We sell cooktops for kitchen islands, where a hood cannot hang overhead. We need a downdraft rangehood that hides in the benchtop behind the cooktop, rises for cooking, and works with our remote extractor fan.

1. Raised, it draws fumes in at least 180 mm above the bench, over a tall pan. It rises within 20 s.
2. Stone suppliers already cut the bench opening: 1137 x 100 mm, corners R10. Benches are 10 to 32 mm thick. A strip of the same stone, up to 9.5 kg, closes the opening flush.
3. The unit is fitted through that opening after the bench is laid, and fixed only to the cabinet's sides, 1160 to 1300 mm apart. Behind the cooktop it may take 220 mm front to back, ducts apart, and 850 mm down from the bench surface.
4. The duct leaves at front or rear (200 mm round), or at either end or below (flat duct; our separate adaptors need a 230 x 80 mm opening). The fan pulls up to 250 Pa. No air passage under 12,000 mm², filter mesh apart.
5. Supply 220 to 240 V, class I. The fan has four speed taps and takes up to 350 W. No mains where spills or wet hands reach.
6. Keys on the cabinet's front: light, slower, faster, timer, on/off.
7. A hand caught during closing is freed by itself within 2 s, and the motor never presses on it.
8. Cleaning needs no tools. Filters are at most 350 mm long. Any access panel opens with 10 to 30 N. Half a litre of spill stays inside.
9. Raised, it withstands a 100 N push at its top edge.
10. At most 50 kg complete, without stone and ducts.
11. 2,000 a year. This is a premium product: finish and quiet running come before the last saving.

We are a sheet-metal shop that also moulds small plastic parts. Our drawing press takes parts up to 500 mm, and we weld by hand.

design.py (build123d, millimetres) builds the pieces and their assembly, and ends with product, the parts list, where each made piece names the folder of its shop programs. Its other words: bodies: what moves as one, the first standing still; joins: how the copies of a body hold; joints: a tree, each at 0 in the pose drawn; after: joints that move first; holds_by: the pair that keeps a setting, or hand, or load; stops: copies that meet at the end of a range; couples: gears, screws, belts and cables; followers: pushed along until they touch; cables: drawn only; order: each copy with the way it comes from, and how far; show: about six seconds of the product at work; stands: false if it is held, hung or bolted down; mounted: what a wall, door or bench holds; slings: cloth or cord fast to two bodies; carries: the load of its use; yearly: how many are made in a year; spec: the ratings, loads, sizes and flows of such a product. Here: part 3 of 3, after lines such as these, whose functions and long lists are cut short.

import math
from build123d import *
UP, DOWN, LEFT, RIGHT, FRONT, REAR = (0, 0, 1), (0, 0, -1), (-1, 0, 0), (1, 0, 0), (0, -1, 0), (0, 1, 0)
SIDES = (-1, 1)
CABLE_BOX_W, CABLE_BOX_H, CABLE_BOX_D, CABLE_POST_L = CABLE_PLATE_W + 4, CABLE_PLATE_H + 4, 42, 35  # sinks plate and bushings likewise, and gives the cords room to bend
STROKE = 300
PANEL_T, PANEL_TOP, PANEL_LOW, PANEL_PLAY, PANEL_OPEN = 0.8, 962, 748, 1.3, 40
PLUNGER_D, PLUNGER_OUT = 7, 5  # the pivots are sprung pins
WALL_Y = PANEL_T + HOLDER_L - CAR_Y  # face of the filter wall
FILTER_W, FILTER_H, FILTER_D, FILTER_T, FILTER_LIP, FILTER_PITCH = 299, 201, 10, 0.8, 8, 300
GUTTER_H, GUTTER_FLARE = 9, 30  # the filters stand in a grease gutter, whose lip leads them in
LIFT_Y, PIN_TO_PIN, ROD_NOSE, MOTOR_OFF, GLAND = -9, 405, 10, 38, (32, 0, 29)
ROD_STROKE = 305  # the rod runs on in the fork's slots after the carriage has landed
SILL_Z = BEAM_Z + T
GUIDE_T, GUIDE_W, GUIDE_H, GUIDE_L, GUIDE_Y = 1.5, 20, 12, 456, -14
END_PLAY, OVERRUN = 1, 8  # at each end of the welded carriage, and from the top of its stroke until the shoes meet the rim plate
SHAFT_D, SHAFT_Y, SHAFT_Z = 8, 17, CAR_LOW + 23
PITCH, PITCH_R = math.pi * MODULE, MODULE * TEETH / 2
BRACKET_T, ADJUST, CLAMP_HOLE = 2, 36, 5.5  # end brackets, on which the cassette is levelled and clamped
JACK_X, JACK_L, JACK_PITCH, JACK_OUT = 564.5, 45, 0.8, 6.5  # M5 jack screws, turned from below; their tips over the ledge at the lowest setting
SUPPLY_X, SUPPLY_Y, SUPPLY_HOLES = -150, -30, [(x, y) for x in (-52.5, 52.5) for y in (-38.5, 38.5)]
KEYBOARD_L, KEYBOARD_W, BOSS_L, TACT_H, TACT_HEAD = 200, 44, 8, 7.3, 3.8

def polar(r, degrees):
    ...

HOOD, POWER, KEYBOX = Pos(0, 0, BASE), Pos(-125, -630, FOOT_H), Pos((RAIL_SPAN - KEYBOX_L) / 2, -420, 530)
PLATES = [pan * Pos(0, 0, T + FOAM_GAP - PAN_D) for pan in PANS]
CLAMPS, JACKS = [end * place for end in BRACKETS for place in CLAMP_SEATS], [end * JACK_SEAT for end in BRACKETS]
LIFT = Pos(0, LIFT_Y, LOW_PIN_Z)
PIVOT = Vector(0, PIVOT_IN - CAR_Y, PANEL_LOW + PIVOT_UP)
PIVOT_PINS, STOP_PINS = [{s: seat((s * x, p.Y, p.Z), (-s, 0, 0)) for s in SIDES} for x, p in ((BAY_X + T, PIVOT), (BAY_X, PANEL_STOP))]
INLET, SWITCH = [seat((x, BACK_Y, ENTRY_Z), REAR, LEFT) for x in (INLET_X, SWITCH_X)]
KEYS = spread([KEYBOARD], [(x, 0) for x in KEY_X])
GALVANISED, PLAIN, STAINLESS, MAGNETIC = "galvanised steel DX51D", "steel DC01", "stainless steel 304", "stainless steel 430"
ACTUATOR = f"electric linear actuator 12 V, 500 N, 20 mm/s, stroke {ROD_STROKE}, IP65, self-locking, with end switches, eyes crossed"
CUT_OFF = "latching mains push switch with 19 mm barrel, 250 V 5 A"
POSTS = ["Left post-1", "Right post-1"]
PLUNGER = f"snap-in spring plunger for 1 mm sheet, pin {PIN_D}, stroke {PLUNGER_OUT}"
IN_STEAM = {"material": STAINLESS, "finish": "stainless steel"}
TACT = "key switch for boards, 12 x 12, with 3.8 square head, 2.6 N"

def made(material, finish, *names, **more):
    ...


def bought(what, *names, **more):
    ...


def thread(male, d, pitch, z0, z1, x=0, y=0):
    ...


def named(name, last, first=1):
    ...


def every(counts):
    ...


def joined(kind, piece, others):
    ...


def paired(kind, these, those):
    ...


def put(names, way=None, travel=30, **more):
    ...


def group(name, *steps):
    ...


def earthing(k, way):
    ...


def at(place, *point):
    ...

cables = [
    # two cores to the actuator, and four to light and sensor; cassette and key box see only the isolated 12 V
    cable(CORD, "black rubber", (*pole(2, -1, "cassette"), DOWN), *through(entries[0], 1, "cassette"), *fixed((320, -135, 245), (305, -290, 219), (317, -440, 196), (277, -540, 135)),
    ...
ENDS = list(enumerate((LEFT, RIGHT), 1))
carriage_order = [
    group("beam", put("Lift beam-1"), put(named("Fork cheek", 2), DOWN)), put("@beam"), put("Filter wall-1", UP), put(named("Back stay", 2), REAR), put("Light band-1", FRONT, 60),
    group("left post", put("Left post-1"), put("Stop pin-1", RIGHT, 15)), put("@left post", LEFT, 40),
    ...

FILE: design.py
cassette_order = [
    put("Casing-1"), put(named("Rim nut", 5), DOWN),
    put("Guide rail-1", RIGHT), put("Guide rail-2", LEFT), put(named("Wall rib", 2) + ["Chain bracket-1"], REAR, 100),
    *[step for k, way in ENDS for step in (group(f"hanger {k}", put(f"Hanger-{k}"), put(named("Clamp nut", 2 * k, 2 * k - 1), [-v for v in way])), put(f"@hanger {k}", way))],
    group("front pan", put("Port pan-1"), put(named("Plate nut", 12), REAR)), put("@front pan", REAR, 100),
    group("cable box", put("Cable box-1"), put(named("Cable plate post", 4), REAR)), put("@cable box", REAR, 100),
    group("clevis", put("Lift plate-1"), put("Clevis-1", UP)), put("@clevis", UP),
    put("Floor collar-1", UP), put("Port roof-1", REAR, 100), put(named("Floor seal", 2), in_place="poured"),
    put("Motor bushing-1", LEFT), put("Box bushing-1", RIGHT), put("Terminal strip-1", FRONT, 50), put(named("Strip screw", 2), FRONT, 50),
    group("carriage", *carriage_order), put("@carriage", UP, 740),
    put("Clevis pin-1", path=[[0, 35, 0], [50, 0, 0], [0, 0, 30], [0, 60, 0]]), put("Split pin-1", in_place="opened"), put(named("Chain screw", 2), REAR, 80),
    # with the carriage level and the back still off, each rack drops in behind its pinion, and is pushed into mesh and screwed from outside
    put(named("Rack", 2), path=[[0, 3.4, 0], [0, 0, 470]]), put(named("Rack screw", 4), LEFT), put(named("Rack screw", 8, 5), RIGHT),
    group("rear pan", put("Port pan-2"), put(named("Plate nut", 24, 13), FRONT)),
    group("back", put("Casing back-1"), put(named("Rim nut", 10, 6), DOWN), put(named("Wall rib", 4, 3) + ["@rear pan"], FRONT)), put("@back", REAR), put(named("Back rivet", 13), REAR),
    put(named("Corner seal", 2), in_place="poured"),  # gunned in through the side ports
    group("rim plate", put("Rim plate-1"), put("Wiper-1", DOWN)), put("@rim plate", UP, 330), put(named("Rim screw", 10), UP),
    group("rim", put("Rim-1"), put(named("Rim stud", 4), DOWN)), put("@rim", UP, 330), put(named("Stud nut", 4), DOWN, 12),
    put("Plate gasket-2", REAR), put("Blanking plate-1", REAR), put(named("Plate screw", 24, 13), REAR),
    *[step for k, way in enumerate((LEFT, RIGHT, DOWN), 1) for step in (put(f"Cover gasket-{k}", way), put(f"Port cover-{k}", way), put(named("Cover screw", 2 * k, 2 * k - 1), way))],
    *[step for k in (1, 2, 3) for step in (
        group(f"filter {k}", put(f"Filter mesh-{k}"), put(f"Filter frame-{k}", FRONT)),
        put(f"@filter {k}", path=[[0, *polar(GUTTER_H + 2, 100)], [0, -90, 0]], turn={"at": at(HOOD, 0, WALL_Y - FILTER_D, SILL_Z), "axis": RIGHT, "angle": 10}))],
    group("panel", put("Front panel-1"), put("Sensor magnet-1", REAR)),
    put("@panel", FRONT, 60, aside={"Pivot pin-1": [-PLUNGER_OUT, 0, 0], "Pivot pin-2": [PLUNGER_OUT, 0, 0]}),
]

order = [
    # rails and end brackets go in first; the cassette is lowered through the bench onto them, and is then levelled, clamped and connected
    put(named("End bracket", 2)), put(named("Jack nut", 2), UP), put(named("Jack screw", 2), DOWN),
    *[step for k in (1, 2) for step in (
        group(f"rail {k}", put(f"Outer rail-{k}"), put(f"Inner rail-{k}", RIGHT, 230), put(named("Lock screw", 2 * k, 2 * k - 1), FRONT)),
        put(f"@rail {k}", UP, 50), put(named("Nut plate", 2 * k, 2 * k - 1), DOWN, 15), put(named("Bracket screw", 4 * k, 4 * k - 3), FRONT))],
    group("cassette", *cassette_order), put("@cassette", UP, 740),
    *[put(named(piece, 2 * k, 2 * k - 1), way, 12) for k, way in ENDS for piece in ("Clamp washer", "Clamp screw")],
    group("cable plate", put("Cable plate-1"), put(named("Plate bushing", 2), FRONT)), put("@cable plate", FRONT), put(named("Cable plate screw", 4), FRONT),
    group("outlet", put("Outlet plate-1"), put("Duct collar-1", FRONT), put("Plate gasket-1", REAR)), put("@outlet", FRONT), put(named("Plate screw", 12), FRONT),
    group("lid", put("Lid-1"), put(named("Lid pin", 2), DOWN)), put("@lid", UP),
    group("power cover", put("Power cover-1"), *earthing(3, RIGHT)), group("terminal cover", put("Terminal cover-1"), *earthing(4, LEFT)),
    group("power box", put("Power base-1"), put(named("Standoff", 6) + named("Foot", 4), DOWN), *earthing(1, UP), *earthing(2, UP),
          put(["Mains inlet-1"] + named("Fan bushing", 3), REAR, 50), put(["Cut-off switch-1", "Cut-off button-1"], REAR, 50), put("Cut-off nut-1", FRONT, 40),
          put(named("Power bushing", 3), RIGHT), put(["Power supply-1", "Main board-1", "Terminal strip-2"], UP, 80),
          put(named("Supply screw", 4), DOWN), put(named("Board screw", 6) + named("Strip screw", 4, 3), UP),
          put("@power cover", UP, 80), put("@terminal cover", UP, 80), put(named("Box screw", 2), REAR), put(named("Box screw", 6, 3), DOWN)),
    put("@power box", UP, 100),
    group("keys", put("Key board-1"), put(named("Key switch", 5) + named("Key switch button", 5), FRONT), put(named("Key", 5), FRONT)),
    group("key box", put("Key panel-1"), put(named("Weld boss", 8), REAR, 60), put("@keys", REAR, 60), put(named("Key board screw", 8), REAR, 60),
          put("Key box back-1", REAR, 60), put("Key bushing-1", REAR), put(named("Key box screw", 2), DOWN)),
    put("@key box", FRONT, 100),
]

product = {
    "name": "Rising downdraft rangehood for a remote fan",
    "yearly": 2000,
    "pieces": {
        **made(GALVANISED, "zinc steel", "Casing", "Casing back", "Floor collar", "Port roof", "Blanking plate", "Port cover", "Cable plate", "Cable box", "Guide rail", "Wall rib", "Port pan", "Hanger",
               "Clevis", "Lift plate", "Chain bracket", "Outer rail", "Inner rail", "End bracket", "Power base", "Power cover", "Terminal cover"),
        **made(PLAIN, "zinc steel", "Outlet plate", "Duct collar"),
        **made("mild steel S235", "zinc steel", "Nut plate"),
        **made(STAINLESS, "stainless steel", "Rim", "Rim plate", "Left post", "Right post", "Carriage back", "Back stay", "Filter wall", "Light band", "Lift beam", "Fork cheek",
               "Key panel", "Key box back"),
        **made(MAGNETIC, "stainless steel", "Lid", "Front panel"),
        **made("aluminium 5052-H32", "aluminium", "Filter frame", set=True),
        **made("stainless spring steel 301", "stainless steel", "Filter clip", flexible=True),
        **made("rubber NBR", "black rubber", "Wiper"),
        **made("foam", "dark grey foam", "Plate gasket", "Cover gasket"),
        **made("acetal (POM)", "white plastic", "Guide shoe", "Pinion"),
        **made("PA6-GF30", "black plastic", "Rack"),
        **made("ABS", "black plastic", "Magnet holder"),
        **made("PC", "white plastic", "Key"),
        **made("PC", "clear", "Light cover"),
        **made(STAINLESS, "stainless steel", "Shaft"),
        **made("FR4", "green", "Main board", "Key board"),
        **made("FR4", "white", "Light strip"),
        **bought("TAPPING 3.5x9.5", "Cover screw", "Rack screw", "Shoe screw", "Chain screw"),
        **bought("TAPPING 3.5x6.5", "Box screw", "Key box screw"),
        **bought("TAPPING 3.5x9.5", "Holder screw", **IN_STEAM),
        **bought("TAPPING 3.5x6.5", "Clip screw", **IN_STEAM),
        **bought("ISO10642 M3x6", "Rim screw", **IN_STEAM),
        **bought("TAPPING 4.2x9.5", "Lock screw"),
        **bought("TAPPING 2.2x9.5", "Strip screw"),
        **bought("ISO7045 M3x3", "Supply screw"),
        **bought("ISO7045 M3x5", "Plate screw", "Cable plate screw"),
        **bought("ISO7045 M3x6", "Board screw", "Key board screw"),
        **bought("ISO7045 M4x8", "Bracket screw"),
        **bought("ISO4017 M5x8", "Clamp screw"),
        **bought(f"ISO7045 M5x{JACK_L}", "Jack screw"),
        **bought("CLINCH M3", "Rim nut", "Plate nut"),
        **bought("CLINCH M5", "Clamp nut", "Jack nut"),
        **bought("ISO7089 M6", "Fork washer"),
        **bought(f"STANDOFF M3x{CABLE_POST_L}", "Cable plate post"),
        **bought("STANDOFF M3x8", "Standoff"),
        **bought("STUD M4x8", "Earth stud"),
        **bought("ISO4032 M4", "Earth nut"),
        **bought("FOOT 16x5", "Foot"),
        **bought("MAGNET 12x3", "Magnet"),
        **bought("MAGNET 8x20", "Sensor magnet"),
        **bought("MAGNET 6x3", "Rod magnet"),
        **bought(ACTUATOR, "Actuator housing", material="aluminium and zinc", finish="aluminium", grams=920),
        **bought(ACTUATOR, "Actuator rod", material="stainless steel", finish="chrome", grams=520),
        **bought("clevis pin ISO2341 B 6 x 30, 1.6 mm cross hole, zinc-plated", "Clevis pin", material="free-cutting steel", finish="zinc steel", grams=7.8),
        **bought("clevis pin ISO2341 B 6 x 50, 1.6 mm cross hole, stainless", "Fork pin", **IN_STEAM, grams=12),
        **bought("round spacer M6 x 10, bore 6.4, outside 12, nylon", "Fork spacer", material="pa6", finish="white plastic", grams=0.9),
        **bought("steel blind rivet 3.2 x 6, dome, zinc steel, grip 0.5 to 3", "Back rivet", material="mild steel", finish="zinc steel", grams=0.6, set=True),
        **bought("polyurethane seam sealant, 5 mm bead", "Floor seal", material="polyurethane rubber", finish="grey rubber", grams=4),
        **bought("polyurethane seam sealant, 5 mm fillet", "Corner seal", material="polyurethane rubber", finish="grey rubber", grams=2),
        **bought("plastic cable chain 10 x 12 inside, bend radius 28, 490 long, with end brackets", "Cable chain", material="pa6", finish="black plastic", grams=55),
        **bought("opened split pin ISO1234 1.6 x 12, in 6 mm pin, zinc-plated steel", "Split pin", material="mild steel", finish="zinc steel", grams=0.2, flexible=True),
        **bought("slotted spring pin ISO 8752 2.5 x 16, stainless", "Cross pin", material="stainless spring steel 301", finish="stainless steel", grams=0.4, flexible=True),
        **bought(PLUNGER, "Plunger", material="pom", finish="grey plastic", grams=1.2),
        **bought(PLUNGER, "Pivot pin", material="stainless steel", finish="stainless steel", grams=1.1),
        **bought("slit clip bearing for 1 mm sheet, 8 x 10", "Shaft bearing", material="pom", finish="black plastic", grams=0.4),
        **bought("toothed lock washer 4.3, DIN 6798 A", "Earth washer", material="spring steel", finish="zinc steel", grams=0.2),
        **bought("toothed lock washer 5.3, DIN 6798 A", "Clamp washer", material="spring steel", finish="zinc steel", grams=0.3),
        **bought("weld pin 4 x 10, ISO 13918 UT, stainless", "Lid pin", "Stop pin", **IN_STEAM, grams=1.1),
        **bought("weld stud M4 x 10, ISO 13918 PT, stainless", "Rim stud", **IN_STEAM, grams=0.9, threads=[thread(True, 4, 0.7, 2, 10)]),
        **bought("serrated flange nut M4, stainless", "Stud nut", **IN_STEAM, grams=1.5, threads=[thread(False, 4, 0.7, 0, 4.6)]),
        **bought("tapped weld stud M3, 5 x 8, ISO 13918 IT, stainless", "Weld boss", material=STAINLESS, finish="stainless steel", grams=1, threads=[thread(False, 3, 0.5, 0, 6)]),
        **bought("strain relief bushing, hole 12 x 10.8, round cord 6.8", "Plate bushing", "Power bushing", "Key bushing",
                 material="pa6", finish="black plastic", grams=1.4),
        **bought("strain relief bushing, hole 10 x 9, round cord 5", "Motor bushing", "Box bushing", material="pa6", finish="black plastic", grams=1),
        **bought("strain relief bushing, hole 15.9 x 14.3, round cord 9.2", "Fan bushing", material="pa6", finish="black plastic", grams=3),
        **bought("snap-in reed switch 9 x 20, 12 V", "Panel sensor", material="ABS", finish="white plastic", grams=3),
        **bought("snap-in reed switch 9 x 20 for 1.5 mm sheet, 12 V, 10 to 15 AT", "Lift sensor", material="ABS", finish="white plastic", grams=3),
        **bought("snap-in wire clip for a 4.2 hole in 1.5 mm sheet", "Wire clip", material="pa6", finish="white plastic", grams=0.2),
        **bought("grease filter mesh, five layers of expanded aluminium", "Filter mesh", material="aluminium", finish="aluminium", grams=70),
        **bought("six-way screw terminal strip, pitch 8, 450 V 24 A", "Terminal strip", material="pa6", finish="white plastic", grams=13),
        **bought("enclosed power supply 12 V 100 W, 8.5 A, 129 x 97 x 30", "Power supply", material="aluminium", finish="aluminium", grams=340,  # starts the motor
                 threads=[thread(False, 3, 0.5, 0, 2, x, y) for x, y in SUPPLY_HOLES]),
        **bought("IEC appliance inlet C14, 10 A, with fuse, snap-in, 1 mm panel", "Mains inlet", material="pa6", finish="black plastic", grams=17),
        **bought(CUT_OFF, "Cut-off switch", material=STAINLESS, finish="stainless steel", grams=22, threads=[thread(True, 19, 1, 0, -16)]),
        **bought(CUT_OFF, "Cut-off button", material="pc", finish="red plastic", grams=1),
        **bought(CUT_OFF, "Cut-off nut", material="nickel brass", finish="nickel", grams=4, threads=[thread(False, 19, 1, 0, 3)]),
        **bought("crimped ring lug for M4 and 1.5 mm2", "Earth terminal", material="copper, tinned", finish="tin", grams=0.6),
        **bought(TACT, "Key switch", material="pa6", finish="black plastic", grams=0.9),
        **bought(TACT, "Key switch button", material="pom", finish="grey plastic", grams=0.1),
    },
    "bodies": {
        "frame": ["Outer rail-1"],
        "cassette": every({"Casing": 1, "Casing back": 1, "Floor collar": 1, "Port roof": 1, "Back rivet": 13, "Wall rib": 4, "Floor seal": 2, "Corner seal": 2,
                           "Rim": 1, "Rim stud": 4, "Stud nut": 4, "Rim plate": 1, "Wiper": 1, "Rim nut": 10, "Rim screw": 10,
                           "Hanger": 2, "Clamp nut": 4, "Clamp washer": 4, "Clamp screw": 4, "Port pan": 2, "Plate nut": 24,
                           "Outlet plate": 1, "Duct collar": 1, "Blanking plate": 1, "Plate gasket": 2, "Plate screw": 24, "Port cover": 3, "Cover gasket": 3, "Cover screw": 6,
                           "Cable plate": 1, "Cable plate post": 4, "Cable plate screw": 4, "Plate bushing": 2, "Cable box": 1, "Box bushing": 1, "Motor bushing": 1,
                           "Terminal strip": 1, "Strip screw": 2, "Cable chain": 1, "Chain bracket": 1, "Chain screw": 2,
                           "Guide rail": 2, "Rack": 2, "Rack screw": 8, "Lift plate": 1, "Clevis": 1, "Clevis pin": 1, "Split pin": 1, "Actuator housing": 1}),
        "rod": ["Actuator rod-1", "Fork pin-1", *named("Fork spacer", 2), "Fork washer-1", "Split pin-2", *named("Rod magnet", 2)],
        "carriage": [*POSTS, "Carriage back-1", "Filter wall-1", "Light band-1", "Light cover-1", "Light strip-1", "Panel sensor-1", *named("Lift sensor", 2), *named("Wire clip", 2),
                     "Lid-1", "Lift beam-1", *named("Fork cheek", 2), *named("Chain screw", 4, 3),
                     *every({"Back stay": 2, "Guide shoe": 4, "Shoe screw": 8, "Shaft bearing": 2, "Magnet holder": 6, "Holder screw": 6, "Magnet": 6,
                             "Plunger": 2, "Stop pin": 2, "Filter frame": 3, "Filter mesh": 3, "Filter clip": 3, "Clip screw": 3, "Lid pin": 2})],
        **{f"jack {k}": [f"Jack screw-{k}"] for k in (1, 2)},
        "synchroniser": ["Shaft-1", *named("Pinion", 2), *named("Cross pin", 2)],
        "front panel": ["Front panel-1", "Sensor magnet-1"],
        "left pivot": ["Pivot pin-1"],
        "right pivot": ["Pivot pin-2"],
        "cut-off": ["Cut-off button-1"],
        **{f"key {k}": [f"Key-{k}", f"Key switch button-{k}"] for k in range(1, 6)},
    },
    "joins": [
        # spot welds
        *joined("weld", "Casing-1", ["Cable box-1", "Lift plate-1", "Port pan-1", "Port roof-1", "Chain bracket-1", *every({"Guide rail": 2, "Wall rib": 2, "Hanger": 2})]),
        *joined("weld", "Casing back-1", ["Port pan-2", *named("Wall rib", 4, 3)]), *joined("weld", "Filter wall-1", ["Lift beam-1", *named("Back stay", 2)]),
        ["Clevis-1", "Lift plate-1", "weld"], *joined("weld", "Lift beam-1", named("Fork cheek", 2)),
        ["Duct collar-1", "Outlet plate-1", "weld"],  # TIG, then zinc plated
        ["Floor collar-1", "Casing-1", "weld"],  # tacked by hand; seam sealant round its foot covers the tacks and closes the joint
        *[[piece, post, "weld"] for piece in ("Filter wall-1", "Light band-1", "Lift beam-1", "Carriage back-1") for post in POSTS],  # TIG stitches, tight round the gutter's ends
        ["Light band-1", "Carriage back-1", "weld"],
        *joined("weld", "Lid-1", named("Lid pin", 2)), *paired("weld", named("Stop pin", 2), POSTS), *joined("weld", "Key panel-1", named("Weld boss", 8)),  # stud welds
        *joined("weld", "Rim-1", named("Rim stud", 4)),
        # self-clinching: the sheet flows into an undercut in each shank, which is drawn plain
        *joined("press", "Casing-1", named("Rim nut", 5)), *joined("press", "Casing back-1", named("Rim nut", 10, 6)),
        *joined("press", "Port pan-1", named("Plate nut", 12)), *joined("press", "Port pan-2", named("Plate nut", 24, 13)),
        *joined("press", "Hanger-1", named("Clamp nut", 2)), *joined("press", "Hanger-2", named("Clamp nut", 4, 3)),
        *paired("press", named("Jack nut", 2), named("End bracket", 2)), *joined("press", "Cable box-1", named("Cable plate post", 4)),
        *joined("press", "Power base-1", named("Standoff", 6)), *paired("press", named("Earth stud", 4), ["Power base-1", "Power base-1", "Power cover-1", "Terminal cover-1"]),
        *joined("press", "Shaft-1", named("Cross pin", 2)),  # slotted pins, 2.8 when free, drawn as closed by their holes
        *paired("press", named("Key", 5), named("Key switch button", 5)),
        *paired("snap", named("Plunger", 2), POSTS), *paired("snap", named("Shaft bearing", 2), POSTS),
        *joined("snap", "Cable plate-1", named("Plate bushing", 2)), *joined("snap", "Cable box-1", ["Box bushing-1", "Motor bushing-1"]),
        ["Panel sensor-1", "Right post-1", "snap"], *joined("snap", "Power base-1", ["Mains inlet-1", *every({"Power bushing": 3, "Fan bushing": 3})]),
        *joined("snap", "Lift beam-1", [*named("Lift sensor", 2), *named("Wire clip", 2)]),
        ["Key bushing-1", "Key box back-1", "snap"], ["Light cover-1", "Light band-1", "snap"], *paired("snap", named("Filter frame", 3), named("Filter clip", 3)),
        *paired("crimp", named("Filter frame", 3), named("Filter mesh", 3)),
        ["Wiper-1", "Rim plate-1", "glue"],  # the self-adhesive wiper comes off with the rim plate, whose screws clamp it
        ["Rim-1", "Rim plate-1", "glue"],  # a film of neutral silicone keeps spills from under the frame, which its studs hold
        *joined("glue", "Casing-1", named("Floor seal", 2) + named("Corner seal", 2)), *joined("glue", "Casing back-1", named("Corner seal", 2)),
        ["Light strip-1", "Light cover-1", "glue"],  # one dab of neutral silicone at the plug's end; the rest slides in the grooves
        ["Sensor magnet-1", "Front panel-1", "glue"], *joined("glue", "Fork pin-1", named("Rod magnet", 2)),
        *paired("glue", named("Magnet", 6), named("Magnet holder", 6)), *joined("glue", "Power base-1", named("Foot", 4)),
        *paired("glue", named("Plate gasket", 2), ["Outlet plate-1", "Blanking plate-1"]), *paired("glue", named("Cover gasket", 3), named("Port cover", 3)),
        ["Lid-1", "Carriage back-1", "rests"], *joined("magnet", "Lid-1", named("Magnet", 6, 3)),  # it lifts off a trapped finger
        *joined("solder", "Key board-1", named("Key switch", 5)),
    ],
    "joints": [
        {"name": "height", "type": "slide", "on": "frame", "moves": "cassette", "at": at(HOOD * CLAMPS[0], 0, 0, 0), "axis": UP, "range": [0, ADJUST],
         "holds_by": ["Clamp washer-1", "End bracket-1"]},
        *[{"name": f"jack {k}", "type": "screw", "on": "frame", "moves": f"jack {k}", "at": at(HOOD * jack, 0, 0, 0), "axis": UP, "pitch": JACK_PITCH,
           "range": [0, 360 * ADJUST / JACK_PITCH], "after": {"height": ADJUST}} for k, jack in enumerate(JACKS, 1)],
        {"name": "actuator", "type": "slide", "on": "cassette", "moves": "rod", "at": at(HOOD * LIFT, 0, 0, PIN_TO_PIN), "axis": UP, "range": [-ROD_STROKE, 0],
         "holds_by": ["Actuator rod-1", "Actuator housing-1"]},  # its end switches end the stroke both ways
        {"name": "lift", "type": "slide", "on": "cassette", "moves": "carriage", "at": at(HOOD, 0, GUIDE_Y, SHAFT_Z), "axis": UP, "range": [-STROKE, OVERRUN]},
        {"name": "shaft", "type": "hinge", "on": "carriage", "moves": "synchroniser", "at": at(HOOD, 0, SHAFT_Y, SHAFT_Z), "axis": RIGHT},
        {"name": "panel", "type": "hinge", "on": "carriage", "moves": "front panel", "at": at(HOOD, *PIVOT), "axis": RIGHT, "range": [0, PANEL_OPEN],
         "holds_by": ["Magnet-1", "Front panel-1"]},
        *[{"name": name, "type": "slide", "on": "carriage", "moves": name, "at": at(HOOD * PIVOT_PINS[s], 0, 0, 0), "axis": [s, 0, 0], "range": [0, PLUNGER_OUT]}  # sprung inside the plunger
          for s, name in zip(SIDES, ("left pivot", "right pivot"))],
        {"name": "cut-off", "type": "slide", "on": "frame", "moves": "cut-off", "at": at(POWER * SWITCH, 0, 0, 2), "axis": FRONT, "range": [0, 2.5]},
        *[{"name": f"key {k}", "type": "slide", "on": "frame", "moves": f"key {k}", "at": at(KEYBOX * key, 0, 0, TACT_H), "axis": REAR, "range": [0, 0.3]} for k, key in enumerate(KEYS, 1)],
    ],
    "stops": [*[{"joint": "height", "at": z, "between": ["Clamp screw-1", "End bracket-1"]} for z in (0, ADJUST)],
              {"joint": "lift", "at": -STROKE, "between": ["Guide shoe-1", "Guide rail-1"]}, {"joint": "lift", "at": OVERRUN, "between": ["Guide shoe-2", "Wiper-1"]},
              {"joint": "panel", "at": 0, "between": ["Front panel-1", "Magnet-1"]}, {"joint": "panel", "at": PANEL_OPEN, "between": ["Front panel-1", "Stop pin-1"]}],

    "couples": [{"follows": "shaft", "drive": "lift", "ratio": -math.degrees(1 / PITCH_R), "between": ["Pinion-1", "Rack-1"]}],
    "followers": [{"joint": "lift", "between": ["Lift beam-1", "Actuator rod-1"], "toward": -1}],  # the carriage comes down by its own weight
    "slings": [["Cable chain-1", "cassette", "carriage"]],
    "cables": cables,
    "order": order,
    "show": [*[step for z in (-ROD_STROKE, 0) for step in ({"move": {"key 5": 0.3}, "seconds": 0.2}, {"move": {"key 5": 0, "actuator": z}, "seconds": 1.7})],
             {"light": True, "seconds": 0.8}, {"move": {"panel": PANEL_OPEN}, "seconds": 1}, {"move": {"panel": 0}, "seconds": 0.8}],
    "carries": [{"on": ["Lid-1"], "newtons": 95}],  # the strip of benchtop
    "stands": False,
    "mounted": [*named("Outer rail", 2), *named("Inner rail", 2), "Key box back-1"],  # on the cabinet's two sides and its front, which are left out with the screws into them
    "spec": {
        "volts": 230, "watts": 400,  # 350 of them go to the remote fan
        "work": [{"drive": "actuator", "by": "motor", "out": "lift", "travel": STROKE, "newtons": 260, "rated": 500}],  # carriage 140, benchtop 95, wiper 25
        # The narrowest passage is the 14 x 950 slot over the front panel, not a round bore
        "flows": [{"of": "air", "in": at(HOOD, 150, -15, PANEL_TOP - 25), "out": at(HOOD * PLATES[0], 60, 0, 5), "bore": 10}],
    },
}
